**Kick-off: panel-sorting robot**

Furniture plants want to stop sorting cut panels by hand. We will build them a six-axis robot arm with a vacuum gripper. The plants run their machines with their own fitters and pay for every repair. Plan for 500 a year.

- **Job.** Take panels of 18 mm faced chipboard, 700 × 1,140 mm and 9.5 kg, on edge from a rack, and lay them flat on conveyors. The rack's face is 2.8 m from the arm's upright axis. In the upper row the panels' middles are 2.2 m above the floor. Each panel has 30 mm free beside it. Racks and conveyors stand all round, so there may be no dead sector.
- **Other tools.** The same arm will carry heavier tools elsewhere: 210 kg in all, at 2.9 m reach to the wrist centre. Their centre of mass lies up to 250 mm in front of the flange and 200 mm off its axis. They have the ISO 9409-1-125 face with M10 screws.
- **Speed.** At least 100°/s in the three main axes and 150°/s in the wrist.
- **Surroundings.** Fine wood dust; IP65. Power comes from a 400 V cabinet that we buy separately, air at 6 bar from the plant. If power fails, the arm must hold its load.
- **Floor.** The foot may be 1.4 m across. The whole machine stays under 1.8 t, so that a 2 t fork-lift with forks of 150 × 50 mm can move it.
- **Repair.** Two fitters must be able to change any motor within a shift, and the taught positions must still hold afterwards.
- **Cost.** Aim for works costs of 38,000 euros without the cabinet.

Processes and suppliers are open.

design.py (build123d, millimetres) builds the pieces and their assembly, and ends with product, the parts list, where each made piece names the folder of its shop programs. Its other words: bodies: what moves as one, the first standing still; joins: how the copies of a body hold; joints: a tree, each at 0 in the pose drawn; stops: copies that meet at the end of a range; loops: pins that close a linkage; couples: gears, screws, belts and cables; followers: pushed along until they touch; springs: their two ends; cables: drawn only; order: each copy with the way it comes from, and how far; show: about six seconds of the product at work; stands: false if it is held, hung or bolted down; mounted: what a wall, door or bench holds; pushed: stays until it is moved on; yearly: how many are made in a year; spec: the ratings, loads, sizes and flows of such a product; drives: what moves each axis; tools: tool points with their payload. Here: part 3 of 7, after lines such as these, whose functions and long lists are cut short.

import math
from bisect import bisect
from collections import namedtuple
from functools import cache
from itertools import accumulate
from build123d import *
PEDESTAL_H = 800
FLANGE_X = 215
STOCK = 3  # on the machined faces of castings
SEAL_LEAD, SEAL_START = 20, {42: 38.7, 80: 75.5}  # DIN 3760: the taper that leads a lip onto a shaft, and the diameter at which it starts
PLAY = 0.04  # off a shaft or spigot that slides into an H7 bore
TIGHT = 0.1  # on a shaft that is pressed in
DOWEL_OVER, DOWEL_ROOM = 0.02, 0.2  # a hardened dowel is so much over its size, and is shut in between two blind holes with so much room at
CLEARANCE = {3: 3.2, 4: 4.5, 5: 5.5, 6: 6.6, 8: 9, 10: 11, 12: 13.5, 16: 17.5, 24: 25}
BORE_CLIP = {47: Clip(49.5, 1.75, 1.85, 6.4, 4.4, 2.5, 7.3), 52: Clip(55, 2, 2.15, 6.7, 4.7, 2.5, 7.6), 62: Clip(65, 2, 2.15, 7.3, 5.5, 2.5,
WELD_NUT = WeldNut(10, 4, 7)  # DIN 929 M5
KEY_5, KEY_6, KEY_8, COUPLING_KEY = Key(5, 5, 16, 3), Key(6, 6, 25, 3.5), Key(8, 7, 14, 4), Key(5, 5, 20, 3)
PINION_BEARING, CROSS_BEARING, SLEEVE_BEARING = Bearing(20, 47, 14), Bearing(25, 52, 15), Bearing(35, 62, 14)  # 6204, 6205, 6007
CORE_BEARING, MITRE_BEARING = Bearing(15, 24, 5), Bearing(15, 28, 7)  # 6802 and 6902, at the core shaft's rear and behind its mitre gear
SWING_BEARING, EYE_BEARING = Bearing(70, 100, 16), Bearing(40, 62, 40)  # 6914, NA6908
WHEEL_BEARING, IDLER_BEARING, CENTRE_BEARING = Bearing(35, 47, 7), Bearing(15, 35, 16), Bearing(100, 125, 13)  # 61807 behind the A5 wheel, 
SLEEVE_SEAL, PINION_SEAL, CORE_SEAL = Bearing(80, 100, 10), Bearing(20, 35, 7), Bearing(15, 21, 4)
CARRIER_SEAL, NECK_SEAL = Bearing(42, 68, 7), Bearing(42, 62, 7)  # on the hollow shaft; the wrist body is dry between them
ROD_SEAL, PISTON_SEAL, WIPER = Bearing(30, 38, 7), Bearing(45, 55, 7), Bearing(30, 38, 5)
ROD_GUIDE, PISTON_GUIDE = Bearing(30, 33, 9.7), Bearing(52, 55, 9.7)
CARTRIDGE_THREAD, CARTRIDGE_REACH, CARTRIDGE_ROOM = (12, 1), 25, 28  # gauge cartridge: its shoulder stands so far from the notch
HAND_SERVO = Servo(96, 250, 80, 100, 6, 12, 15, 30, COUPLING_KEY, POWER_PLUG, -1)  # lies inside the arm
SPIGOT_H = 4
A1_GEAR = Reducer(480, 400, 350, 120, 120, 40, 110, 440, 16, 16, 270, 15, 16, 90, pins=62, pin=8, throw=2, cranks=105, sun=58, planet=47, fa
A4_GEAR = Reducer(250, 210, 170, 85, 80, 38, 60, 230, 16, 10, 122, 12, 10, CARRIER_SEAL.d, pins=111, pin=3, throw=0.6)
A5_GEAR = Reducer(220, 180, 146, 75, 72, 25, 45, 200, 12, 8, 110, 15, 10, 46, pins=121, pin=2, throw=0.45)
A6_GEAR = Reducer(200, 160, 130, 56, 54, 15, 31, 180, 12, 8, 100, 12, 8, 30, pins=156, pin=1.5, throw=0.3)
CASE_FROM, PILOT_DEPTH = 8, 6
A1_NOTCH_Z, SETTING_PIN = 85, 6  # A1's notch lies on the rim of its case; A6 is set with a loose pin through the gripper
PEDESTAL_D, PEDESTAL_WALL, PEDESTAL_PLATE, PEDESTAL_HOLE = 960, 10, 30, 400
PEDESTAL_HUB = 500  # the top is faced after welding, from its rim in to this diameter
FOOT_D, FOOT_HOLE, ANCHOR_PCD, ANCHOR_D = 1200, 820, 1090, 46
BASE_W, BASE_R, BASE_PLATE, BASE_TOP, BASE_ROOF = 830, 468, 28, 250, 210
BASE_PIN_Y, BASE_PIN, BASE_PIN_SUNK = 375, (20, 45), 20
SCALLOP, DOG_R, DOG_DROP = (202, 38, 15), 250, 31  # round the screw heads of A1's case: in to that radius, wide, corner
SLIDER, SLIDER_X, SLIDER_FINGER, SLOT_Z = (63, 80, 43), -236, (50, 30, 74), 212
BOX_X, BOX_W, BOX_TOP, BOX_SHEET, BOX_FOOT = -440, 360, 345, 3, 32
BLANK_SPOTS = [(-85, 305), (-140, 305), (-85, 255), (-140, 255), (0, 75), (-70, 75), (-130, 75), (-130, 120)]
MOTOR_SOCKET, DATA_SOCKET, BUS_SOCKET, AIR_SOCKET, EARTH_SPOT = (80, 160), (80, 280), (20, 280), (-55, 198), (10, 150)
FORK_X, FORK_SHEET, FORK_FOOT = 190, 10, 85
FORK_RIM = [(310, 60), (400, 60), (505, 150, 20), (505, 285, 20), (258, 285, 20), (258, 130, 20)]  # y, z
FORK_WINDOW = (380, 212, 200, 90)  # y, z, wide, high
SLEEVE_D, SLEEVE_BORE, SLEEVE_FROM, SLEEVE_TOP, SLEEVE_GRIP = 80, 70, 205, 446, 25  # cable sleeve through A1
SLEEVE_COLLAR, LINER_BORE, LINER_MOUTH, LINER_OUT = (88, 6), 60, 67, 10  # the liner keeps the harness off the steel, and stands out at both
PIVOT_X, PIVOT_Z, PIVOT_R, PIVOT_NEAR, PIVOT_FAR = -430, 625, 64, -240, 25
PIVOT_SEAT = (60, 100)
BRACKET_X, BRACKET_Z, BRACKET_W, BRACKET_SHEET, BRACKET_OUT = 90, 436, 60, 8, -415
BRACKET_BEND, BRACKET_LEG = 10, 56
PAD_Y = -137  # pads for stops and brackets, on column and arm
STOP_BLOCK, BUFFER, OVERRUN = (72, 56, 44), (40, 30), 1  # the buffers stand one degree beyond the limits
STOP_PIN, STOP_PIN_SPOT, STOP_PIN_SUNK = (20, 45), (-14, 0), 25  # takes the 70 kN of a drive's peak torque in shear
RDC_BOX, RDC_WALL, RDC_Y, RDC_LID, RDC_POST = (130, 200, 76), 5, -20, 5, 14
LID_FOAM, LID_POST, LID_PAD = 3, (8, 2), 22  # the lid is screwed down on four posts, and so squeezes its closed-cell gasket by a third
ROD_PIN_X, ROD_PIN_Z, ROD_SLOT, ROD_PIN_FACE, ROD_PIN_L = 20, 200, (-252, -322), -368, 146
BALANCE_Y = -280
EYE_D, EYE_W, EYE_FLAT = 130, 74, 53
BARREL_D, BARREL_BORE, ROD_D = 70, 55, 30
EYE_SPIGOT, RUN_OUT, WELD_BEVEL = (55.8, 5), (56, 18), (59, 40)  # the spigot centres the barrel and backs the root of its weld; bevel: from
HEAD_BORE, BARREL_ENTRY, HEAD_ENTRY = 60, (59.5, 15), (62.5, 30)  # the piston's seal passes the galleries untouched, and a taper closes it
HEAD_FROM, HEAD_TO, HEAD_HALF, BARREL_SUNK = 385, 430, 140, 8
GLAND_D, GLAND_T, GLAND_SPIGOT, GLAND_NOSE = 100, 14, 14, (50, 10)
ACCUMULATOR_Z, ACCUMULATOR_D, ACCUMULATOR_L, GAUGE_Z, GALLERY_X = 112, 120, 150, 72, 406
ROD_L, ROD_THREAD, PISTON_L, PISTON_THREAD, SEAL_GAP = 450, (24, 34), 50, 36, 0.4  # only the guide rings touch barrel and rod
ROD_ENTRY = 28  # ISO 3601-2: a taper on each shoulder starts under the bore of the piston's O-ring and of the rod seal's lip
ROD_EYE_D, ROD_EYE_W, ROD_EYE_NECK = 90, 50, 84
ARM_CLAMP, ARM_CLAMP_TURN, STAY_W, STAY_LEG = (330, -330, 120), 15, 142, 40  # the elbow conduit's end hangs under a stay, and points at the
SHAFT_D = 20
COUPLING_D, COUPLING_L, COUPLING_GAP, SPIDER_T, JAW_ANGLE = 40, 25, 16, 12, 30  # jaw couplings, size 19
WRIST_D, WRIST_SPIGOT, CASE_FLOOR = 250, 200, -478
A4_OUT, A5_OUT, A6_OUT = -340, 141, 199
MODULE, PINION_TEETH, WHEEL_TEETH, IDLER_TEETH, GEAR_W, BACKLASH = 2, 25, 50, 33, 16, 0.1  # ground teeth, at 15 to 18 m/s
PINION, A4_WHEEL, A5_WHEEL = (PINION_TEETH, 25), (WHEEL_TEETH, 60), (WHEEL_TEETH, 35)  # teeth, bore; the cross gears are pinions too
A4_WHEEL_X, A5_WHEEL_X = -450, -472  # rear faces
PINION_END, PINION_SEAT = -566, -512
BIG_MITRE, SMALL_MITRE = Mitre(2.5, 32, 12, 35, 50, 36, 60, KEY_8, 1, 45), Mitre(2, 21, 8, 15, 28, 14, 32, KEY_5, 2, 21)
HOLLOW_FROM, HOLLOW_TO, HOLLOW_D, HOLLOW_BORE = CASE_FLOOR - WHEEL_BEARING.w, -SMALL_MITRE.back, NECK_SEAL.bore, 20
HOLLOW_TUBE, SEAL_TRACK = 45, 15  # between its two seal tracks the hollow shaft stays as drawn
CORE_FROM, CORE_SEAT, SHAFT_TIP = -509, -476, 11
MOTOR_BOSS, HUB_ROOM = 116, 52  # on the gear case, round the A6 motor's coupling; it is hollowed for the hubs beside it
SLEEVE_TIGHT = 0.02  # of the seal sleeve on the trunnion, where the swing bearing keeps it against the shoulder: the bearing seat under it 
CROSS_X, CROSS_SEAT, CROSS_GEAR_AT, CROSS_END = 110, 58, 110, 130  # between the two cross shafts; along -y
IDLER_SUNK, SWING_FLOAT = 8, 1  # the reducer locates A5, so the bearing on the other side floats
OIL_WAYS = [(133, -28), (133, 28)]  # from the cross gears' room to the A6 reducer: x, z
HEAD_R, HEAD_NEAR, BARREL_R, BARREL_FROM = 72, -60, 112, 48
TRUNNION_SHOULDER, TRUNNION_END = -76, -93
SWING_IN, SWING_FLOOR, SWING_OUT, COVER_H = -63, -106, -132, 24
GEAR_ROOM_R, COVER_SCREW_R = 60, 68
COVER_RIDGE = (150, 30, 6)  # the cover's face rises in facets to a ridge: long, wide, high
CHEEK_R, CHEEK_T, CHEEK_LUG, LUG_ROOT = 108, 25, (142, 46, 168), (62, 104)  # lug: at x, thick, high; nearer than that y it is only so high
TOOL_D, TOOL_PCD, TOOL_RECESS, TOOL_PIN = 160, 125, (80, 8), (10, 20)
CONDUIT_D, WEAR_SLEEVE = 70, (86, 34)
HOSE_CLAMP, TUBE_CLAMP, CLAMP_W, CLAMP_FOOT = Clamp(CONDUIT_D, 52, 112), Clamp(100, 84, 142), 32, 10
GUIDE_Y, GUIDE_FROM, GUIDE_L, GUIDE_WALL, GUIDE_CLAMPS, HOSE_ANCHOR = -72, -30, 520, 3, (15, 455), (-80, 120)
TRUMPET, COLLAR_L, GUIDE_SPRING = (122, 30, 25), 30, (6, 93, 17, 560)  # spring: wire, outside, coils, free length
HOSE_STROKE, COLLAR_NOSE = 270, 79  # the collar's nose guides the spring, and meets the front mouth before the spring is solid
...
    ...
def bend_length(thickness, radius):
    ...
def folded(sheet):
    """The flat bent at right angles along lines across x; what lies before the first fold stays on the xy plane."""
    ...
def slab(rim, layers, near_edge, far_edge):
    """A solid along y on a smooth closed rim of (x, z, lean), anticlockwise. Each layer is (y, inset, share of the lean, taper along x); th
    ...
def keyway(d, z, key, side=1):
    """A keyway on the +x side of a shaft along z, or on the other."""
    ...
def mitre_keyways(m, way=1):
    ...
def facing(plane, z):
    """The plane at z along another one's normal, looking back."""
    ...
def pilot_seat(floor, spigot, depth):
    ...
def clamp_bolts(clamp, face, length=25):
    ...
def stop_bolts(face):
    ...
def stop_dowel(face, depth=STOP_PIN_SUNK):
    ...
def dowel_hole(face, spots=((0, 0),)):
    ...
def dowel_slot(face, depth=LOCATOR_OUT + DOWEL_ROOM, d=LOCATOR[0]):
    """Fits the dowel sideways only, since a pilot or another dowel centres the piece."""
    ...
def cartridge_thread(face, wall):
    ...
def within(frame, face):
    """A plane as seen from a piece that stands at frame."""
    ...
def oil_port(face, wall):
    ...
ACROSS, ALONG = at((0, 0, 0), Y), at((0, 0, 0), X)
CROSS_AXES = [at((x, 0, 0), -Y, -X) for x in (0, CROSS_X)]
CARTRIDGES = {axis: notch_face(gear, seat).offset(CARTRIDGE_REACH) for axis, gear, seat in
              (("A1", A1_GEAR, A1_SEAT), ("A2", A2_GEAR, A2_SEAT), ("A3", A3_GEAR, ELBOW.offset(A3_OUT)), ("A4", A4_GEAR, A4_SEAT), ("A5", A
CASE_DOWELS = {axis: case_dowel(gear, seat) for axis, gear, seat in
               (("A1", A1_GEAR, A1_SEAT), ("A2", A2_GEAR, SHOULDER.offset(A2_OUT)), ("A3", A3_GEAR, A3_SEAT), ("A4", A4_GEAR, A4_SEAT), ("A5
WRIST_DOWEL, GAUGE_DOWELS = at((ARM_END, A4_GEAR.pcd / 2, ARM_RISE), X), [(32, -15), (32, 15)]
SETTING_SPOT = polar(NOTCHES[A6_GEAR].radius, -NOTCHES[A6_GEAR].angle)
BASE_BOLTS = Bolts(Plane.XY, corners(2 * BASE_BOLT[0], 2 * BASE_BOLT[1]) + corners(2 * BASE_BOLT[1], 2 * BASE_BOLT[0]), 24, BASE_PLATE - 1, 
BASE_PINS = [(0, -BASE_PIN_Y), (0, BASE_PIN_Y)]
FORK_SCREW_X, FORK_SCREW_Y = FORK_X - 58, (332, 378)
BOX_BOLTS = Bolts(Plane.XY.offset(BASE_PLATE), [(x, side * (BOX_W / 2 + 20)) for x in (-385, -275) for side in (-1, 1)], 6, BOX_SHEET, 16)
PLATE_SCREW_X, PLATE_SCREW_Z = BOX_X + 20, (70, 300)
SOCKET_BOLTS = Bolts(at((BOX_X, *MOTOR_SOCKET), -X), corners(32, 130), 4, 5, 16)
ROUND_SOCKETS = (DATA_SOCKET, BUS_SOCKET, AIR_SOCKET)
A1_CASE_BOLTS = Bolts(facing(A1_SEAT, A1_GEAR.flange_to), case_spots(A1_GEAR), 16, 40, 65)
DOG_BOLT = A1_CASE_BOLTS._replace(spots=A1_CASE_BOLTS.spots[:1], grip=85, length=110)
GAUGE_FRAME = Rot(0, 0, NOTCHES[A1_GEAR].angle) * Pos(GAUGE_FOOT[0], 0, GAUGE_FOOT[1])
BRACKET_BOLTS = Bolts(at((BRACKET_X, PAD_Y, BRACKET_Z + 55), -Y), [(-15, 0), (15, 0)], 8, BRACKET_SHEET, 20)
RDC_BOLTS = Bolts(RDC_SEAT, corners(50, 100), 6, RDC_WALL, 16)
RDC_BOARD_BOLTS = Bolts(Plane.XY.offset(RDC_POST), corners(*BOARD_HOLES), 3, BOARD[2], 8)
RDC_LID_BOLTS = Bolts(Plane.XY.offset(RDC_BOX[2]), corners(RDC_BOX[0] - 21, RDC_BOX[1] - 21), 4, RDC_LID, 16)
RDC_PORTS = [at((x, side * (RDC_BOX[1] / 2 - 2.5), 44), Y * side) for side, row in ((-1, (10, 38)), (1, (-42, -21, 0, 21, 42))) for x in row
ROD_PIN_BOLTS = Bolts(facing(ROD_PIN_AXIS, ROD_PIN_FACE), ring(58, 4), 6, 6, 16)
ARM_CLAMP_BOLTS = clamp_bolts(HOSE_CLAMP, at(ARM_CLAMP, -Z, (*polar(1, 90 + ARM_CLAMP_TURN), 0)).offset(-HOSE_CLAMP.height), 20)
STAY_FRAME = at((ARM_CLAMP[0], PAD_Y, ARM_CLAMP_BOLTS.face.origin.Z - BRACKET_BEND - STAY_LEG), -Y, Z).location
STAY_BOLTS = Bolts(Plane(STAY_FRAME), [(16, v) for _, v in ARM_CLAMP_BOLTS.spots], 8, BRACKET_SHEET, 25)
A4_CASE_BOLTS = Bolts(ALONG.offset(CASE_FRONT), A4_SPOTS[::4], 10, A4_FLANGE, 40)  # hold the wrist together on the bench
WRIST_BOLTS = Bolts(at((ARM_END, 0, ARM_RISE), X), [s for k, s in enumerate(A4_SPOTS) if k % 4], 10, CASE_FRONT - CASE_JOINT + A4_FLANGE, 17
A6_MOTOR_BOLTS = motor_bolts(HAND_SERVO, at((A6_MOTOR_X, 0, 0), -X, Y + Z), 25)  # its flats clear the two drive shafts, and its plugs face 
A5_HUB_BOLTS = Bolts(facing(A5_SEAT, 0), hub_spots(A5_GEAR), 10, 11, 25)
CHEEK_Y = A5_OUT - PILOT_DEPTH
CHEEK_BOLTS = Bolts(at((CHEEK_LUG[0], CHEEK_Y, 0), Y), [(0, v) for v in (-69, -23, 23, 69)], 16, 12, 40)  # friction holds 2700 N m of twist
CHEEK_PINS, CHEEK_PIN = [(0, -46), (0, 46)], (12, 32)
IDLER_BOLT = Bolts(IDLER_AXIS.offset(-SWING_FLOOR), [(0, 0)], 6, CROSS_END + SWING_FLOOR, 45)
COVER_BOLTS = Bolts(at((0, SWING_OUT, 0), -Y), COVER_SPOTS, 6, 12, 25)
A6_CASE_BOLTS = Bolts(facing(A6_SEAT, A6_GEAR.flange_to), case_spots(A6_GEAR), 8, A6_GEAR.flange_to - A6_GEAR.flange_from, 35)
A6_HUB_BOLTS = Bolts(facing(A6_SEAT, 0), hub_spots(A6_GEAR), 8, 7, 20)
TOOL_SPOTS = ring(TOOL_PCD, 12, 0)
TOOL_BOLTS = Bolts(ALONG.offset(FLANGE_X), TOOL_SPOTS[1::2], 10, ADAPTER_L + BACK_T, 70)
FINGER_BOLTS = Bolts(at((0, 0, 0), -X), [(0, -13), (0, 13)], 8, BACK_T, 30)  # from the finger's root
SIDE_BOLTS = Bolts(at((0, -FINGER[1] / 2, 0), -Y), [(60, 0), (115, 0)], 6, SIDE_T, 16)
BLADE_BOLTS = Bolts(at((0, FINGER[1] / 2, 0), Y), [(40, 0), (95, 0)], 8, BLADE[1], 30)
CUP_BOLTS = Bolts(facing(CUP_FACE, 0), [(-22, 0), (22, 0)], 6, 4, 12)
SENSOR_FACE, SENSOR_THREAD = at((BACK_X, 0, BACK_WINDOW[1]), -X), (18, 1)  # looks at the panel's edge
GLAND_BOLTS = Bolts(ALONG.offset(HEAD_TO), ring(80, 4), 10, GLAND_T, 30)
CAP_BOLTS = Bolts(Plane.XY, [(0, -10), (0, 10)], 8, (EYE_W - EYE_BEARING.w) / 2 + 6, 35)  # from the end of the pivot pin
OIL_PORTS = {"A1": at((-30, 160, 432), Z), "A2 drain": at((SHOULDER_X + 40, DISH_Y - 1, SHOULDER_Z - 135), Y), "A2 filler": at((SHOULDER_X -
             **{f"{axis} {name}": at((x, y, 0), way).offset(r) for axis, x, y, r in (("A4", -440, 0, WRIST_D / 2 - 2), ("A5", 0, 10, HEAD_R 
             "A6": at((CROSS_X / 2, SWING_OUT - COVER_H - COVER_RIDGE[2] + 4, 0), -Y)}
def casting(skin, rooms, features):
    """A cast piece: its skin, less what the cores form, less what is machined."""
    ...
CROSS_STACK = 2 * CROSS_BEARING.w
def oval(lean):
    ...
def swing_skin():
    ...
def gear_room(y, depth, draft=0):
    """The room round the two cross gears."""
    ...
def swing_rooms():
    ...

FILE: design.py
SWING_CUTS = {
    "cover face": Flat(at((50, SWING_OUT, 0), -Y), 290, 176, 7),
    "cover screws": tapped(COVER_BOLTS),
    "cross shaft seat": Seat(CROSS_AXES[1].offset(CROSS_SEAT), CROSS_BEARING.d, -SWING_FLOOR - CROSS_SEAT, True),
    "mitre way": Seat(CROSS_AXES[1].offset(8), 47, CROSS_SEAT - 8),
    "cross shaft circlip": clip_groove(CROSS_AXES[1].offset(CROSS_SEAT + CROSS_STACK), CROSS_BEARING.d),
    "inner face": Seat(ACROSS.offset(SWING_IN), 2 * HEAD_R + 4, 5),
    "bearing seat": Seat(ACROSS.offset(TRUNNION_SHOULDER - SWING_BEARING.w - SWING_FLOAT), SWING_BEARING.d, SWING_IN - TRUNNION_SHOULDER + SWING_BEARING.w + SWING_FLOAT, True),
    "idler seat": Seat(IDLER_BOLT.face.offset(-IDLER_SUNK - 0.5), IDLER_BEARING.bore, IDLER_SUNK + 0.5, True),
    "idler screw": tapped(IDLER_BOLT),
    "oil ways": Holes(at((0, SWING_FLOOR, 0), -Y), OIL_WAYS, 8, 64),
    "lug face": Flat(CHEEK_BOLTS.face, CHEEK_LUG[1] + 12, CHEEK_LUG[2] + 12, 7),
    "cheek screws": tapped(CHEEK_BOLTS),
    "cheek dowels": Holes(CHEEK_BOLTS.face, CHEEK_PINS, CHEEK_PIN[0], CHEEK_PIN[1] / 2 + DOWEL_ROOM, reamed=True),
    "front face": Seat(A6_CASE_BOLTS.face, A6_GEAR.d + 4, 24),
    "A6 pilot": pilot_seat(A6_CASE_BOLTS.face.offset(-27), A6_GEAR.pilot, 27),
    "A6 case screws": tapped(A6_CASE_BOLTS),
    "A6 case dowel": dowel_hole(CASE_DOWELS["A6"]),
}


def make_swing_housing():
    return casting(swing_skin(), swing_rooms(), SWING_CUTS)


def cover_skin():
    face, (long, wide, high) = at((CROSS_X / 2, SWING_OUT - COVER_H, 0), -Y), COVER_RIDGE
    with BuildPart() as skin:
        add(slab(oval(2), [(SWING_OUT + STOCK, 0, 0, 0), (SWING_OUT - COVER_H, 0, 1, 0)], 10, 0))
        with BuildSketch(face):
            SlotCenterToCenter(CROSS_X, 2 * GEAR_ROOM_R)
        with BuildSketch(face.offset(high)):
            SlotOverall(long, wide)
        loft()
    return skin.part


def cover_room():
    return rounded(gear_room(SWING_OUT + STOCK, COVER_H - 6, 3), -Y, 5) + gear_room(SWING_OUT + STOCK, -20, 3)


COVER_CUTS = {
    "joint face": Flat(at((50, SWING_OUT, 0), Y), 300, 176, STOCK + 1),
    "counterbores": sunk(COVER_BOLTS, COVER_H - COVER_BOLTS.grip),
    "screws": passing(COVER_BOLTS),
    "oil port": oil_port(OIL_PORTS["A6"], 13),
}


def make_oval_cover():
    return casting(cover_skin(), [cover_room()], COVER_CUTS)


BOX_RIM, GASKET_Z = facing(Plane.XY, RDC_BOX[2] + 2), RDC_BOX[2] - LID_POST[1]


def box_skin():
    return pad(BOX_RIM, *RDC_BOX[:2], RDC_BOX[2] + 4, 10, 1.2)


def box_room():
    w, l, h = RDC_BOX[0] - 2 * RDC_WALL - 2, RDC_BOX[1] - 2 * RDC_WALL - 2, RDC_BOX[2] + 2
    with BuildPart() as room:
        add([rounded(pad(BOX_RIM, w, l, h - RDC_WALL, 9), -Z, 3), pad(BOX_RIM, w, l, -25, 9)])
        add([pad(at((u + math.copysign(3, u), v + math.copysign(3, v), h), -Z), LID_PAD, LID_PAD, 22, 9) for u, v in RDC_LID_BOLTS.spots], mode=Mode.SUBTRACT)
        add([spun([(0, 2), (5, 2), (3.5, RDC_POST + 2), (0, RDC_POST + 2)], at((*spot, 0), Z)) for spot in RDC_BOARD_BOLTS.spots], mode=Mode.SUBTRACT)
    return room.part


BOX_CUTS = {
    "underside": Flat(facing(Plane.XY, 0), RDC_BOX[0] + 10, RDC_BOX[1] + 10, 3),
    "tops of the posts": Flat(RDC_LID_BOLTS.face, RDC_BOX[0] + 16, RDC_BOX[1] + 16, 3),
    "rim round the posts": [Seat(at((*spot, GASKET_Z), Z), 52, LID_POST[1], spigot=LID_POST[0]) for spot in RDC_LID_BOLTS.spots],
    "rim": [Flat(at(out * side * (across - RDC_WALL) / 2 + Z * GASKET_Z, Z, out), 22, long - 40, LID_POST[1]) for out, (across, long) in ((X, RDC_BOX[:2]), (Y, RDC_BOX[1::-1])) for side in (-1, 1)],
    "lid screws": tapped(RDC_LID_BOLTS),
    "board posts": [Seat(at((*spot, RDC_POST), Z), 14, 3) for spot in RDC_BOARD_BOLTS.spots],
    "board screws": tapped(RDC_BOARD_BOLTS),
    "mounting screws": passing(RDC_BOLTS._replace(face=Plane.XY)),
    "near glands": [f for port in RDC_PORTS[:2] for f in (Seat(port, 20, 3), threaded(port, [(0, 0)], 12, 7, 1.5, True))],
    "far glands": [f for port in RDC_PORTS[2:] for f in (Seat(port, 20, 3), threaded(port, [(0, 0)], 12, 7, 1.5, True))],
}


def make_resolver_box():
    return casting(box_skin(), [box_room()], BOX_CUTS)


# ================================================================ turned and milled pieces
Turning = namedtuple("Turning", "start outside inside cuts", defaults=(None, {}))  # steps of (diameter, up to z)


def turned_piece(t):
    with BuildPart() as piece:
        turned(t.outside, t.inside, t.start)
        machine(t.cuts)
    return piece.part


SLEEVE_END = SLEEVE_TOP + SLEEVE_COLLAR[1]
CABLE_SLEEVE = Turning(SLEEVE_FROM, [(SLEEVE_D, SLEEVE_TOP - SLEEVE_GRIP), (SLEEVE_D + TIGHT, SLEEVE_TOP), (SLEEVE_COLLAR[0], SLEEVE_END)], [(SLEEVE_BORE, SLEEVE_END)],
                       {"lead-in for the seal": Taper(facing(Plane.XY, SLEEVE_FROM), SEAL_START[SLEEVE_D], SLEEVE_D)})
LINER_FROM, LINER_TO = SLEEVE_FROM - LINER_OUT, SLEEVE_END + LINER_OUT
SLEEVE_LINER = Turning(LINER_FROM, [(SLEEVE_BORE - 1, SLEEVE_END - SLEEVE_GRIP), (SLEEVE_BORE + TIGHT, SLEEVE_END), (SLEEVE_D - 2, LINER_TO)], [(LINER_BORE, LINER_TO)],
                       {"lower mouth": Taper(facing(Plane.XY, LINER_FROM), LINER_MOUTH, LINER_BORE), "upper mouth": Taper(Plane.XY.offset(LINER_TO), LINER_MOUTH, LINER_BORE),
                        "lead-in of the seat": Taper(facing(Plane.XY, SLEEVE_END - SLEEVE_GRIP), SLEEVE_BORE - 0.5, SLEEVE_BORE + TIGHT)})
EYE_GAP = PIVOT_NEAR - BALANCE_Y - EYE_W / 2
EYE_SHOULDER = (EYE_W - EYE_BEARING.w) / 2
PIN_END = EYE_GAP + EYE_SHOULDER + EYE_BEARING.w
PIVOT_PIN = Turning(4 - PIVOT_SEAT[1], [(PIVOT_SEAT[0] + TIGHT, 0), (78, EYE_GAP - 0.1), (48, EYE_GAP + EYE_SHOULDER), (EYE_BEARING.bore, PIN_END)], None,
                    {"cap screws": tapped(CAP_BOLTS._replace(face=Plane.XY.offset(PIN_END)))})
PIVOT_CAP = Turning(0, [(48, EYE_SHOULDER + 0.1), (78, CAP_BOLTS.grip)], None, {"screws": passing(CAP_BOLTS)})
ROD_PIN_SHAPE = Turning(-ROD_PIN_L, [(EYE_BEARING.bore - PLAY / 2, 0), (76, ROD_PIN_BOLTS.grip)], None, {"screws": passing(ROD_PIN_BOLTS._replace(face=Plane.XY))})
O_RING, O_RING_X, ROD_GUIDE_X, ROD_SEAL_X, WIPER_X = (55, 3), -7, -11, 2, 15  # in the gland, from the head's face
PISTON_O_RING, PISTON_O_RING_X, PISTON_SEAL_X, PISTON_GUIDE_X = (ROD_D, 2.5), 43, 21, (3, 37)  # in the piston, from its rear face


def grooved(land, *grooves):
    """The steps of a land with grooves, each given as (from z, diameter, the ring that lies in it)."""
    return [step for z, d, seal in grooves for step in ((land, z), (d, z + seal.w + 0.5))]


GLAND = Turning(-GLAND_SPIGOT, [(HEAD_BORE - PLAY, O_RING_X - 2), (O_RING[0], O_RING_X + 2), (HEAD_BORE - PLAY, 0), (GLAND_D, GLAND_T), (GLAND_NOSE[0], GLAND_T + GLAND_NOSE[1])],
                [*grooved(ROD_D + SEAL_GAP, *[(z, s.d, s) for z, s in ((ROD_GUIDE_X, ROD_GUIDE), (ROD_SEAL_X, ROD_SEAL), (WIPER_X, WIPER))]), (ROD_D + SEAL_GAP, GLAND_T + GLAND_NOSE[1])],
                {"screws": passing(GLAND_BOLTS._replace(face=Plane.XY))})
PISTON = Turning(0, [*grooved(BARREL_BORE - SEAL_GAP, *[(z, s.bore, s) for z, s in ((PISTON_GUIDE_X[0], PISTON_GUIDE), (PISTON_SEAL_X, PISTON_SEAL), (PISTON_GUIDE_X[1], PISTON_GUIDE))]), (BARREL_BORE - SEAL_GAP, PISTON_L)],
                 [(ROD_THREAD[0], PISTON_THREAD), (ROD_D + PLAY, PISTON_O_RING_X - 1.7), (ROD_D + 4, PISTON_O_RING_X + 1.7), (ROD_D + PLAY, PISTON_L)])
RELIEF = (19.5, 5)
PISTON_ROD = Turning(0, [(ROD_THREAD[0], ROD_THREAD[1] - RELIEF[1]), (RELIEF[0], ROD_THREAD[1]), (ROD_D, ROD_L - ROD_THREAD[1]), (RELIEF[0], ROD_L - ROD_THREAD[1] + RELIEF[1]), (ROD_THREAD[0], ROD_L)], None,
                     {"lead-in for the O-ring": Taper(facing(Plane.XY, ROD_THREAD[1]), ROD_ENTRY, ROD_D), "lead-in for the rod seal": Taper(Plane.XY.offset(ROD_L - ROD_THREAD[1]), ROD_ENTRY, ROD_D)})
NECK_SEAL_X, CORE_SEAL_X = -BIG_MITRE.back - 2 * SLEEVE_BEARING.w - NECK_SEAL.w - 4, CORE_SEAT + CORE_BEARING.w + CORE_SEAL.w + 1  # of their backs
HOLLOW_SHAFT = Turning(HOLLOW_FROM, [*clipped(35, A5_WHEEL_X, -1), (35, A5_WHEEL_X + GEAR_W), (HOLLOW_D, A4_OUT + 5), (HOLLOW_TUBE, -BIG_MITRE.back - 2 * SLEEVE_BEARING.w - SEAL_TRACK),
                                     (HOLLOW_D, -BIG_MITRE.back - 2 * SLEEVE_BEARING.w), *clipped(35, -BIG_MITRE.front, 1), (35, HOLLOW_TO)],
                       [(CORE_BEARING.d + 4, CORE_SEAT), (CORE_BEARING.d, CORE_SEAT + CORE_BEARING.w), (CORE_SEAL.d, CORE_SEAL_X), (HOLLOW_BORE, HOLLOW_TO - MITRE_BEARING.w), (MITRE_BEARING.d, HOLLOW_TO)],
                       {"keyways": [keyway(35, A5_WHEEL_X + GEAR_W / 2, KEY_8), *mitre_keyways(BIG_MITRE, -1)],
                        "lead-in for the neck seal": Taper(Plane.XY.offset(-BIG_MITRE.back - 2 * SLEEVE_BEARING.w), SEAL_START[HOLLOW_D], HOLLOW_D),
                        "lead-in for the carrier seal": Taper(facing(Plane.XY, A5_WHEEL_X + GEAR_W), SEAL_START[HOLLOW_D], HOLLOW_D)})
CORE_SHAFT = Turning(CORE_FROM, [*clipped(15, CORE_SEAT, -1), (15, CORE_SEAL_X + 1), (18, HOLLOW_TO - MITRE_BEARING.w), *clipped(15, -SMALL_MITRE.front, 1), (15, -SHAFT_TIP)], None,
                     {"keyways": [keyway(15, CORE_FROM + 2 + COUPLING_KEY.l / 2, COUPLING_KEY), *mitre_keyways(SMALL_MITRE, -1)]})
CROSS_SHAFT = Turning(SHAFT_TIP, [*clipped(15, SMALL_MITRE.front, -1), (15, SMALL_MITRE.back), (30, CROSS_SEAT), *clipped(25, CROSS_GEAR_AT + GEAR_W, 1), (25, CROSS_END)], None,
                      {"keyways": [keyway(25, CROSS_GEAR_AT + GEAR_W / 2, KEY_8), *mitre_keyways(SMALL_MITRE)]})
CROSS_SPACER = Turning(0, [(31, CROSS_GEAR_AT - CROSS_SEAT - CROSS_STACK)], [(25.2, CROSS_GEAR_AT - CROSS_SEAT - CROSS_STACK)])
IDLER_PIN = Turning(-SWING_FLOOR - IDLER_SUNK, [(15 - PLAY / 2, -SWING_FLOOR), (20, CROSS_GEAR_AT), *clipped(15, CROSS_GEAR_AT + IDLER_BEARING.w, 1), (15, CROSS_END)], [(CLEARANCE[IDLER_BOLT.size], CROSS_END)])
SEAL_SLEEVE = Turning(2 - HEAD_NEAR, [(SLEEVE_SEAL.bore, -TRUNNION_SHOULDER)], [(SWING_BEARING.bore - SLEEVE_TIGHT, -TRUNNION_SHOULDER)])  # the swing seal's hard track
PINION_SHAFTS = [Turning(PINION_END, [*clipped(SHAFT_D, PINION_SEAT, -1), (SHAFT_D, PINION_SEAT + 2 * PINION_BEARING.w), (28, x), *clipped(PINION[1], x + GEAR_W, 1), (PINION[1], x + GEAR_W + 4)], None,
                         {"keyways": [keyway(SHAFT_D, PINION_END + 15, KEY_6), keyway(PINION[1], x + GEAR_W / 2, KEY_8)]}) for x in (A4_WHEEL_X, A5_WHEEL_X)]
PINION_BORES = [at((side * SHAFT_Y, SHAFT_Z, 0), Z) for side in (-1, 1)]
GEAR_CASE = Turning(A6_MOTOR_X, [(MOTOR_BOSS, CASE_REAR), (WRIST_SPIGOT - PLAY, CASE_JOINT), (WRIST_D, CASE_FRONT)],
                    [(HAND_SERVO.spigot, A6_MOTOR_X + SPIGOT_H + 1), (COUPLING_D + 4, HOLLOW_FROM - 1), (WHEEL_BEARING.d, CASE_FLOOR), (A4_GEAR.pilot, CASE_FRONT)], {
    "room for the hubs": [Seat(facing(p, CASE_REAR), HUB_ROOM, CASE_REAR - A6_MOTOR_X) for p in PINION_BORES],
    "A4 case dowel": dowel_hole(within(ALONG.location, CASE_DOWELS["A4"])),
    "slot for the wrist dowel": dowel_slot(at((WRIST_DOWEL.origin.Y, 0, CASE_JOINT), Z)),
    "pinion seats": [Seat(p.offset(PINION_SEAT), PINION_BEARING.d, CASE_FLOOR - PINION_SEAT, True) for p in PINION_BORES],
    "seal seats": [Seat(facing(p, PINION_SEAT + 1), PINION_SEAL.d, PINION_SEAT - CASE_REAR + 1, True) for p in PINION_BORES],
    "circlip grooves": [clip_groove(p.offset(PINION_SEAT + 2 * PINION_BEARING.w), PINION_BEARING.d) for p in PINION_BORES],
    "A6 motor screws": tapped(A6_MOTOR_BOLTS._replace(face=within(ALONG.location, A6_MOTOR_BOLTS.face))),
    "A4 case screws": tapped(A4_CASE_BOLTS._replace(face=Plane.XY.offset(CASE_FRONT))),
    "wrist screws": passing(WRIST_BOLTS._replace(face=Plane.XY.offset(CASE_JOINT), grip=CASE_FRONT - CASE_JOINT)),
    **{name: oil_port(within(ALONG.location, OIL_PORTS[f"A4 {name}"]), 20) for name in ("filler", "drain")}})
FLANGE_T = FLANGE_X - A6_OUT

TOOL_FLANGE = Turning(-4, [(A6_GEAR.bore - PLAY, 0), (TOOL_D, FLANGE_T)], None, {
    "recess": Seat(Plane.XY.offset(FLANGE_T - TOOL_RECESS[1]), *TOOL_RECESS, True),
    "counterbores": sunk(A6_HUB_BOLTS._replace(face=Plane.XY), FLANGE_T - A6_HUB_BOLTS.grip),
    "carrier screws": passing(A6_HUB_BOLTS._replace(face=Plane.XY)),
    "tool threads": threaded(Plane.XY.offset(FLANGE_T), TOOL_SPOTS[1:], 10, FLANGE_T, through=True),
    "setting hole": Holes(Plane.XY.offset(FLANGE_T), [SETTING_SPOT], SETTING_PIN, FLANGE_T, True, reamed=True),
    "tool pin": Holes(Plane.XY.offset(FLANGE_T), TOOL_SPOTS[:1], TOOL_PIN[0], FLANGE_T, True, reamed=True)})
ADAPTER = Turning(-PILOT_DEPTH, [(TOOL_RECESS[0] - PLAY, 0), (TOOL_D + 30, ADAPTER_L), (TOOL_RECESS[0] - PLAY, ADAPTER_L + PILOT_DEPTH)], [(50, ADAPTER_L + PILOT_DEPTH)], {
    "screws": passing(TOOL_BOLTS._replace(face=Plane.XY, grip=ADAPTER_L)),
    "way for the setting pin": Holes(facing(Plane.XY, 0), [SETTING_SPOT], SETTING_PIN + 2, ADAPTER_L, True),
    "tool pin": Holes(facing(Plane.XY, 0), TOOL_SPOTS[:1], TOOL_PIN[0], 14, reamed=True)})
GUIDE_BORE = TUBE_CLAMP.bore - 2 * GUIDE_WALL
MOUTH_BOLTS = [Bolts(at((side * GUIDE_BORE / 2, 0, -12), X * side), [(0, 0)], 4, GUIDE_WALL, 12) for side in (-1, 1)]
MOUTH_ENDS = [Rot(180, 0, 0), Pos(0, 0, GUIDE_L)]
GUIDE_CUTS = {"screws": [Holes(Plane(end * b.face.location).offset(GUIDE_WALL), b.spots, CLEARANCE[b.size], GUIDE_WALL + 1, True) for end in MOUTH_ENDS for b in MOUTH_BOLTS]}
GUIDE_MOUTH = Turning(-TRUMPET[2], [(GUIDE_BORE - 0.6, 0), (TRUMPET[0], TRUMPET[1])], [(CONDUIT_D + 4, TRUMPET[1] - 12), (CONDUIT_D + 24, TRUMPET[1])], {"screws": [tapped(b, 11) for b in MOUTH_BOLTS]})
COLLAR_SCREW, COLLAR_BITE = (5, 12), 1.7  # their tips stand in a groove of the corrugated conduit
COLLAR_WAYS = [at((0, 0, COLLAR_L / 2), (*spot, 0), Z) for spot in ring(2, 3, 0)]
SPRING_L = GUIDE_L - 2 * TRUMPET[2] - COLLAR_L
COLLAR_END = COLLAR_L + SPRING_L - HOSE_STROKE
HOSE_COLLAR = Turning(0, [(GUIDE_BORE - 0.6, COLLAR_L), (COLLAR_NOSE, COLLAR_END)], [(CONDUIT_D + 0.4, COLLAR_END)],
                      {"set screws": [threaded(w.offset(GUIDE_BORE / 2), [(0, 0)], COLLAR_SCREW[0], 13, through=True) for w in COLLAR_WAYS]})


def make_cable_sleeve():
    return turned_piece(CABLE_SLEEVE)


def make_sleeve_liner():
    return turned_piece(SLEEVE_LINER)


def make_pivot_pin():
    return turned_piece(PIVOT_PIN)


def make_pivot_cap():
    return turned_piece(PIVOT_CAP)


def make_rod_pin():
    return turned_piece(ROD_PIN_SHAPE)


def make_rod_gland():
    return turned_piece(GLAND)


def make_piston():
    return turned_piece(PISTON)


def make_piston_rod():
    return turned_piece(PISTON_ROD)


def make_hollow_shaft():
    return turned_piece(HOLLOW_SHAFT)


def make_core_shaft():
    return turned_piece(CORE_SHAFT)


def make_cross_shaft():
    return turned_piece(CROSS_SHAFT)


def make_cross_spacer():
    return turned_piece(CROSS_SPACER)


def make_wrist_gear_case():
    return turned_piece(GEAR_CASE)


def make_tool_flange():
    return turned_piece(TOOL_FLANGE)


def make_gripper_adapter():
    return turned_piece(ADAPTER)


def make_guide_mouth():
    return turned_piece(GUIDE_MOUTH)


def make_hose_collar():
    return turned_piece(HOSE_COLLAR)


def make_a4_pinion_shaft():
    return turned_piece(PINION_SHAFTS[0])


def make_a5_pinion_shaft():
    return turned_piece(PINION_SHAFTS[1])


def make_idler_pin():
    return turned_piece(IDLER_PIN)


def make_seal_sleeve():
    return turned_piece(SEAL_SLEEVE)


def set_screw_hole(d, bore, z):
    return {"set screw": threaded(at((0, d / 2, z), Y), [(0, 0)], SET_SCREW[0], (d - bore) / 2 + 1, through=True)}


def set_screw_place(t):
    return at((0, t.inside[0][0] / 2 + SET_SCREW[1], t.cuts["set screw"].face.origin.Z), Y).location


SET_SCREW = (6, 6)
SHAFT_HUB, CORE_HUB = (Turning(-COUPLING_L, [(COUPLING_D, 0)], [(bore, 0)], set_screw_hole(COUPLING_D, bore, -COUPLING_L / 2)) for bore in (SHAFT_D, HAND_SERVO.shaft))


def sawn_tube(d, bore, length, features):
    with BuildPart() as piece:
        with BuildSketch():
            Circle(d / 2)
            Circle(bore / 2, mode=Mode.SUBTRACT)
        extrude(amount=length)
        machine(features)
    return piece.part


BARREL_L = HEAD_FROM + BARREL_SUNK - EYE_FLAT
BARREL = Turning(0, [(BARREL_D, BARREL_L)], [RUN_OUT, (BARREL_BORE, BARREL_L)], {
    "weld bevel": Taper(facing(Plane.XY, 0), WELD_BEVEL[0], BARREL_D, WELD_BEVEL[1]),
    "lead-in for the piston seal": Taper(Plane.XY.offset(BARREL_L), BARREL_ENTRY[0], BARREL_BORE, BARREL_ENTRY[1]),
    "breather": Holes(at((0, -BARREL_D / 2, 15), -Y), [(0, 0)], 3, 9, True)})  # vents the room behind the piston


def make_cylinder_barrel():
    return turned_piece(BARREL)


def make_guide_tube():
    return sawn_tube(TUBE_CLAMP.bore, GUIDE_BORE, GUIDE_L, GUIDE_CUTS)


def make_hose_spring():
    return sawn_tube(GUIDE_SPRING[1], GUIDE_SPRING[1] - 2 * GUIDE_SPRING[0], SPRING_L, {})


EYE_CLIP = BORE_CLIP[EYE_BEARING.d]
EYE_GROOVES = [step for z in (-EYE_BEARING.w / 2 - EYE_CLIP.slot, EYE_BEARING.w / 2) for step in ((EYE_BEARING.d, z), (EYE_CLIP.groove, z + EYE_CLIP.slot))]
SHORT_SPACER, LONG_SPACER = (Turning(0, [(48, length)], [(EYE_BEARING.bore + 0.2, length)]) for length in (abs(y - BALANCE_Y) - EYE_BEARING.w / 2 - 0.4 for y in ROD_SLOT))  # in the link arm's cast fork, where they are faced to suit
CYLINDER_EYE = Turning(-EYE_W / 2, [(EYE_D, EYE_W / 2)], [*EYE_GROOVES, (EYE_BEARING.d, EYE_W / 2)], {
    "end of the spigot": Flat(ALONG.offset(EYE_FLAT + EYE_SPIGOT[1]), 96, 96, EYE_D / 2 - EYE_FLAT - EYE_SPIGOT[1] + 1),
    "flat for the barrel": Seat(ALONG.offset(EYE_FLAT), 112, EYE_SPIGOT[1], spigot=EYE_SPIGOT[0])})


def make_short_eye_spacer():
    return turned_piece(SHORT_SPACER)


def make_long_eye_spacer():
    return turned_piece(LONG_SPACER)


def make_cylinder_eye():
    return turned_piece(CYLINDER_EYE)


Milling = namedtuple("Milling", "rim thickness cuts")


def milled_piece(m, edge=0):
    with BuildPart() as piece:
        extrude(m.rim, m.thickness, dir=Z)
        if edge:
            chamfer(piece.faces().sort_by(Axis.Z)[-1].outer_wire().edges(), edge)
        machine(m.cuts)
    return piece.part


HEAD_T, HEAD_SIDE = HEAD_TO - HEAD_FROM, 26
GALLERY_ENDS = [at((0, side * HEAD_HALF, GALLERY_X - HEAD_FROM), Y * side) for side in (1, -1)]
GAUGE_PORT = at((-HEAD_SIDE, GAUGE_Z + 10, GALLERY_X - HEAD_FROM), -X)
HEAD_QUARTER = [(54, 26, 30), (HEAD_SIDE, 56, 16), (HEAD_SIDE, HEAD_HALF, 8)]
CYLINDER_HEAD = Milling(outline([(i * u, j * v, r) for i, j in ((1, 1), (-1, 1), (-1, -1), (1, -1)) for u, v, r in HEAD_QUARTER[::i * j]]), HEAD_T, {
    "bore": Seat(Plane.XY, HEAD_BORE, HEAD_T, True),
    "lead-in for the O-ring": Taper(Plane.XY.offset(HEAD_T), HEAD_ENTRY[0], HEAD_BORE, HEAD_ENTRY[1]),
    "gland screws": tapped(GLAND_BOLTS._replace(face=Plane.XY.offset(HEAD_T))),
    "barrel socket": Seat(facing(Plane.XY, BARREL_SUNK), BARREL_D + 0.2, BARREL_SUNK),
    "accumulator ports": threaded(facing(Plane.XY, 0), [(0, -ACCUMULATOR_Z), (0, ACCUMULATOR_Z)], 18, 15, 1.5),
    "upper gallery": threaded(GALLERY_ENDS[0], [(0, 0)], 16, 15, 1.5)._replace(depth=HEAD_HALF - 24),
    "lower gallery": threaded(GALLERY_ENDS[1], [(0, 0)], 16, 15, 1.5)._replace(depth=HEAD_HALF - 24),
    "gauge port": threaded(GAUGE_PORT, [(0, 0)], 12, 14, 1.5)._replace(depth=HEAD_SIDE - 2)})
ROD_EYE = Milling(lever_rim(ROD_EYE_D / 2, ROD_EYE_NECK, 27, 3), ROD_EYE_W, {
    "bearing seat": Seat(Plane.XY, EYE_BEARING.d, ROD_EYE_W, True),
    **{f"{side} circlip": clip_groove(at((0, 0, ROD_EYE_W / 2), way).offset(EYE_BEARING.w / 2), EYE_BEARING.d) for side, way in (("upper", Z), ("lower", -Z))},
    "rod thread": threaded(at((ROD_EYE_NECK, 0, ROD_EYE_W / 2), X), [(0, 0)], ROD_THREAD[0], ROD_THREAD[1] + 5)})
BUFFER_FACE = at((STOP_BLOCK[0] / 2, 0, STOP_BLOCK[2] / 2 + 1), X)
STOP = Milling(outline([(i * STOP_BLOCK[0] / 2, j * STOP_BLOCK[1] / 2, 6) for i, j in ((-1, -1), (1, -1), (1, 1), (-1, 1))]), STOP_BLOCK[2], {
    "counterbores": sunk(stop_bolts(Plane.XY), 13), "screws": passing(stop_bolts(Plane.XY)), "dowel": stop_dowel(facing(Plane.XY, 0), STOP_PIN[1] - STOP_PIN_SUNK)._replace(point=HSS_POINT), "buffer stud": threaded(BUFFER_FACE, [(0, 0)], 8, 23)})
DOG_FACE, DOG_T = A1_CASE_BOLTS.face.offset(A1_CASE_BOLTS.grip), A1_GEAR.flange_to - A1_GEAR.flange_from - A1_CASE_BOLTS.grip + DOG_DROP
DOG_SCREW = DOG_BOLT._replace(face=Plane.XY, grip=DOG_BOLT.grip - A1_CASE_BOLTS.grip)
DOG = Milling(outline([(x, side * (SCALLOP[1] / 2 - 0.1), r) for side in (-1, 1) for x, r in ((DOG_R, 4), (SCALLOP[0] + 0.5, SCALLOP[2]))[::side]]), DOG_T, {
    "counterbore": sunk(DOG_SCREW, DOG_T - DOG_SCREW.grip), "screw": passing(DOG_SCREW)})
SLIDER_ENDS = [at((0, side * SLIDER[1] / 2, SLIDER[2] / 2), Y * side) for side in (1, -1)]
STOP_SLIDER = Milling(outline([(i * SLIDER[0] / 2, j * SLIDER[1] / 2, 3) for i, j in ((-1, -1), (1, -1), (1, 1), (-1, 1))]), SLIDER_FINGER[2], {
    "beside the finger": [Flat(at((0, side * (SLIDER_FINGER[1] / 2 + 18), SLIDER[2]), Z), SLIDER[0] + 24, 36, SLIDER_FINGER[2] - SLIDER[2]) for side in (-1, 1)],
    "behind the finger": Flat(at((SLIDER[0] / 2 - SLIDER_FINGER[0] - 12, 0, SLIDER[2]), Z), 24, SLIDER_FINGER[1] + 24, SLIDER_FINGER[2] - SLIDER[2]),
    "buffer studs": [threaded(end, [(0, 0)], 8, 23) for end in SLIDER_ENDS]})
CHEEK_SCREWS = [A5_HUB_BOLTS._replace(face=Plane.XY.offset(PILOT_DEPTH)), CHEEK_BOLTS._replace(face=at((CHEEK_LUG[0], 0, 0), Z))]
CHEEK_EDGE, CHEEK_CARTRIDGE = 5, within(ACROSS.offset(CHEEK_Y).location, CARTRIDGES["A5"])
CHEEK = Milling(lever_rim(CHEEK_R, CHEEK_LUG[0] + CHEEK_LUG[1] / 2, CHEEK_LUG[2] / 2 + CHEEK_EDGE, 14), CHEEK_T, {
    "A5 pilot": pilot_seat(facing(Plane.XY, PILOT_DEPTH), A5_GEAR.hub, PILOT_DEPTH),
    "dowel": Holes(at((CHEEK_LUG[0], 0, 0), -Z), CHEEK_PINS[:1], CHEEK_PIN[0], CHEEK_PIN[1] / 2 + DOWEL_ROOM, reamed=True),
    "slot for the second dowel": dowel_slot(at((CHEEK_LUG[0], -CHEEK_PINS[1][1], 0), Z, Y), CHEEK_PIN[1] / 2 + DOWEL_ROOM, CHEEK_PIN[0]),
    "carrier counterbores": sunk(CHEEK_SCREWS[0], CHEEK_T - PILOT_DEPTH - A5_HUB_BOLTS.grip),
    "lug counterbores": sunk(CHEEK_SCREWS[1], CHEEK_T - CHEEK_BOLTS.grip),
    "screws": [passing(b) for b in CHEEK_SCREWS],
    "cartridge": [Seat(CHEEK_CARTRIDGE, CARTRIDGE_ROOM, 2), cartridge_thread(CHEEK_CARTRIDGE, CHEEK_T - 2)]})
BACK_PLATE = Milling(outline([(y, z, 12) for y, z in BACK_RIM] + [(-y, z, 12) for y, z in BACK_RIM[::-1]]), BACK_T, {
    "windows": [Flat(at((side * BACK_WINDOW[0], BACK_WINDOW[1], 0), Z), *BACK_WINDOW[2:], BACK_T) for side in (-1, 1)],
    "sensor": threaded(within(ALONG.offset(BACK_X).location, SENSOR_FACE), [(0, 0)], SENSOR_THREAD[0], BACK_T, SENSOR_THREAD[1], True),
    "pilot": Seat(Plane.XY, TOOL_RECESS[0], BACK_T, True),
    "way for the setting pin": Holes(Plane.XY.offset(BACK_T), [SETTING_SPOT], SETTING_PIN + 2, BACK_T, True),
    "flange screws": passing(TOOL_BOLTS._replace(face=Plane.XY, grip=BACK_T)),
    "finger screws": passing(Bolts(Plane.XY, [(FINGER_Y, z + v) for z in FINGER_Z for _, v in FINGER_BOLTS.spots], 8, BACK_T, 0))})
FINGER_CUTS = {"root screws": tapped(FINGER_BOLTS), "side screws": tapped(SIDE_BOLTS), "blade screws": tapped(BLADE_BOLTS)}
BLADE_PLACE = Pos(0, (FINGER[1] + BLADE[1]) / 2, 0)
BLADE_SCREWS = [b._replace(face=within(BLADE_PLACE, b.face)) for b in (BLADE_BOLTS, CUP_BOLTS)]
BLADE_CUTS = {"counterbores": sunk(BLADE_SCREWS[1], BLADE[1] - CUP_BOLTS.grip), "screws": [passing(b) for b in BLADE_SCREWS]}


def make_cylinder_head():
    return milled_piece(CYLINDER_HEAD)


def make_rod_eye():
    return milled_piece(ROD_EYE)


def make_stop_block():
    return milled_piece(STOP)


def make_swing_cheek():
    return milled_piece(CHEEK, CHEEK_EDGE)


def make_back_plate():
    return milled_piece(BACK_PLATE)


def make_stop_dog():
    return milled_piece(DOG)


def make_stop_slider():
    return milled_piece(STOP_SLIDER)


def sawn_bar(size, features):
    with BuildPart() as piece:
        Box(*size, align=(Align.MIN, Align.CENTER, Align.CENTER))
        machine(features)
    return piece.part


def make_cup_arm():
    return sawn_bar(FINGER, FINGER_CUTS)


def make_cup_blade():
    return sawn_bar(BLADE, BLADE_CUTS)


# ================================================================ sheet and plate
def pierced(face, *groups):
    """A flat with round holes, given as (diameter, spots), or with other openings."""
    for group in groups:
        face -= [Pos(spot) * Face(Wire.make_circle(group[0] / 2)) for spot in group[1]] if isinstance(group, tuple) else group
    return face.face()


def window(u, v, w, h, radius):
    return outline([(u + i * w / 2, v + j * h / 2, radius) for i, j in ((-1, -1), (1, -1), (1, 1), (-1, 1))])


def sheet_piece(sheet, features={}):
    with BuildPart() as piece:
        add(folded(sheet))
        machine(features)
    return piece.part


def disc(d):
    return Face(Wire.make_circle(d / 2))


SHELL_H = PEDESTAL_H - 2 * PEDESTAL_PLATE + STOCK
SHELL_R = PEDESTAL_D / 2 - 10  # leaves a land for the weld
PEDESTAL_TOP, PEDESTAL_FACE = Sheet(pierced(disc(PEDESTAL_D), (PEDESTAL_HOLE, [(0, 0)])), PEDESTAL_PLATE, 0, []), Plane.XY.offset(PEDESTAL_PLATE - STOCK)
PEDESTAL_TOP_CUTS = {"holes to hold it by": Holes(Plane.XY.offset(PEDESTAL_PLATE), ring((PEDESTAL_HOLE + PEDESTAL_HUB) / 2 - 10, 6), 9, PEDESTAL_PLATE, True),
                     "mounting face": Seat(PEDESTAL_FACE, PEDESTAL_D + 44, STOCK, spigot=PEDESTAL_HUB),
                     "robot bolts": tapped(BASE_BOLTS._replace(face=PEDESTAL_FACE), PEDESTAL_PLATE - STOCK),
                     "locating pins": Holes(PEDESTAL_FACE, BASE_PINS, BASE_PIN[0], PEDESTAL_PLATE - STOCK, True, reamed=True)}
PEDESTAL_FOOT = Sheet(pierced(disc(FOOT_D), (FOOT_HOLE, [(0, 0)]), (ANCHOR_D, ring(ANCHOR_PCD, 8))), PEDESTAL_PLATE, 0, [])


def make_pedestal_top():
    return sheet_piece(PEDESTAL_TOP, PEDESTAL_TOP_CUTS)


def make_pedestal_foot():
    return sheet_piece(PEDESTAL_FOOT)


def make_pedestal_shell():
    with BuildPart() as piece:  # rolled in two halves, since the cutting table is shorter than the whole
        with BuildSketch(Plane.XZ):
            with Locations((SHELL_R - PEDESTAL_WALL / 2, SHELL_H / 2)):
                Rectangle(PEDESTAL_WALL, SHELL_H)
        revolve(axis=Axis.Z, revolution_arc=180)
    return piece.part


def fork_sheet(side):
    radius = 20
    foot = FORK_FOOT - radius
    rise = foot + bend_length(FORK_SHEET, radius) - (BASE_PLATE + FORK_SHEET + radius)
    rim = [(0, side * FORK_RIM[0][0], 10), (0, side * FORK_RIM[1][0], 10), *[(rise + z, side * y, *r) for y, z, *r in FORK_RIM[1:] + FORK_RIM[:1]]]
    y, z, wide, high = FORK_WINDOW
    return Sheet(pierced(outline(rim), window(rise + z, side * y, high, wide, 10), (CLEARANCE[16], [(FORK_SCREW_X - FORK_X + FORK_FOOT, side * v) for v in FORK_SCREW_Y])), FORK_SHEET, radius, [Fold(foot, 90)])


def make_left_fork_eye():
    return sheet_piece(fork_sheet(1))


def make_right_fork_eye():
    with BuildPart() as piece:
        add(mirror(make_left_fork_eye(), Plane.XZ, mode=Mode.PRIVATE))
    return piece.part


BOX_BEND = 4
BOX_CORNER, BOX_ARC = BOX_BEND + BOX_SHEET, bend_length(BOX_SHEET, BOX_BEND)


def hood_sheet():
    """Foot, wall, roof, wall and foot in a row; the flat's y runs to the rear."""
    foot, wall, roof = BOX_FOOT - BOX_BEND, BOX_TOP - BASE_PLATE - 2 * BOX_CORNER, BOX_W - 2 * BOX_CORNER
    starts = list(accumulate([foot, BOX_ARC + wall, BOX_ARC + roof, BOX_ARC + wall, BOX_ARC + foot]))
    whole, knee = starts.pop(), foot + BOX_ARC + 3
    half = [(knee + 85, 186), (knee, 258), (0, 258, 5), (0, 402, 5), (knee, 402), (knee, -BOX_X, 2)]
    flat = pierced(outline(half + [(whole - u, *rest) for u, *rest in half[::-1]]), (A1_GEAR.d + 22, [(whole / 2, 0)]),
                   (CLEARANCE[6], [(whole / 2 + math.copysign(whole / 2 - BOX_W / 2 - BOX_FOOT, y) + y, -x) for x, y in BOX_BOLTS.spots]),
                   (CLEARANCE[5], [(whole / 2 + side * (roof / 2 + BOX_ARC + BOX_TOP - BOX_CORNER - z), -PLATE_SCREW_X) for z in PLATE_SCREW_Z for side in (-1, 1)]))
    return Sheet(flat, BOX_SHEET, BOX_BEND, [Fold(u, angle) for u, angle in zip(starts, (90, -90, -90, 90))])


def make_connection_box():
    return sheet_piece(hood_sheet())


PLATE_FLANGE = 26
PLATE_FRAME = at((BOX_X + BOX_CORNER + PLATE_FLANGE, BOX_SHEET - BOX_W / 2, 0), Y, -X).location
BLANK_D, SOCKET_THREAD = 25, (16, 1)


def plate_sheet():
    face = BOX_W - 2 * BOX_SHEET - 2 * BOX_CORNER
    middle, low, high = PLATE_FLANGE + BOX_ARC + face / 2, BASE_PLATE + 2, BOX_TOP - BOX_CORNER
    skirt = window(middle, low, face - 8, 2 * low - 6, 3)  # reaches down to the pedestal
    flat = pierced(window(middle, (low + high) / 2, 2 * middle, high - low, 3) + skirt, (BLANK_D, [(middle + y, z) for y, z in BLANK_SPOTS]),
                   (CLEARANCE[8], [(middle + EARTH_SPOT[0], EARTH_SPOT[1])]), window(middle + MOTOR_SOCKET[0], MOTOR_SOCKET[1], 36, 112, 3),
                   (SOCKET_THREAD[0] + 0.4, [(middle + y, z) for y, z in ROUND_SOCKETS]), (CLEARANCE[4], [(middle + p.position.Y, p.position.Z) for p in heads(SOCKET_BOLTS)]),
                   (WELD_NUT.hole, [(middle + side * (middle - PLATE_FRAME.position.X + PLATE_SCREW_X), z) for z in PLATE_SCREW_Z for side in (-1, 1)]))
    return Sheet(flat, BOX_SHEET, BOX_BEND, [Fold(PLATE_FLANGE, 90), Fold(middle + face / 2, 90)])


def make_connector_plate():
    return sheet_piece(plate_sheet())


BRACKET_FRAME = at((BRACKET_X, PAD_Y, BRACKET_Z + BRACKET_SHEET + BRACKET_BEND + BRACKET_LEG), -Y, -Z).location
BRACKET_CLAMP_BOLTS = clamp_bolts(HOSE_CLAMP, at((BRACKET_X, BRACKET_OUT, BRACKET_Z + BRACKET_SHEET), Z), 20)
BRACKET_L = BRACKET_LEG + bend_length(BRACKET_SHEET, BRACKET_BEND) + PAD_Y - BRACKET_OUT - BRACKET_SHEET - BRACKET_BEND + HOSE_CLAMP.screws / 2 + 18
BRACKET = Sheet(pierced(window(BRACKET_L / 2, 0, BRACKET_L, BRACKET_W, 8), (CLEARANCE[8], [(BRACKET_FRAME.position.Z - BRACKET_BOLTS.face.origin.Z, u) for u, _ in BRACKET_BOLTS.spots])),
                BRACKET_SHEET, BRACKET_BEND, [Fold(BRACKET_LEG, 90)])
BRACKET_CUTS = {"clamp screws": tapped(BRACKET_CLAMP_BOLTS._replace(face=within(BRACKET_FRAME, BRACKET_CLAMP_BOLTS.face)), BRACKET_SHEET)}


def make_conduit_bracket():
    return sheet_piece(BRACKET, BRACKET_CUTS)


def angle_sheet(leg, reach, wide, thickness, radius, bolts, openings=()):
    """An angle whose leg is screwed on, and whose other end stands so far off that face; openings: (off the face, aside, long, wide)."""
    face = leg + bend_length(thickness, radius) - thickness - radius
    flat = pierced(window((face + reach) / 2, 0, face + reach, wide, 8), (CLEARANCE[bolts.size], bolts.spots), *[[window(face + u, v, w, h, min(w, h) / 3)] for u, v, w, h in openings])
    return Sheet(flat, thickness, radius, [Fold(leg, 90)])


STAY = angle_sheet(STAY_LEG, PAD_Y - ARM_CLAMP[1] + 35, STAY_W, BRACKET_SHEET, BRACKET_BEND, STAY_BOLTS, [(100, 0, 100, 80)])
STAY_CUTS = {"clamp screws": tapped(ARM_CLAMP_BOLTS._replace(face=within(STAY_FRAME, ARM_CLAMP_BOLTS.face)), BRACKET_SHEET)}
GAUGE_SEAT = within(GAUGE_FRAME, CARTRIDGES["A1"])
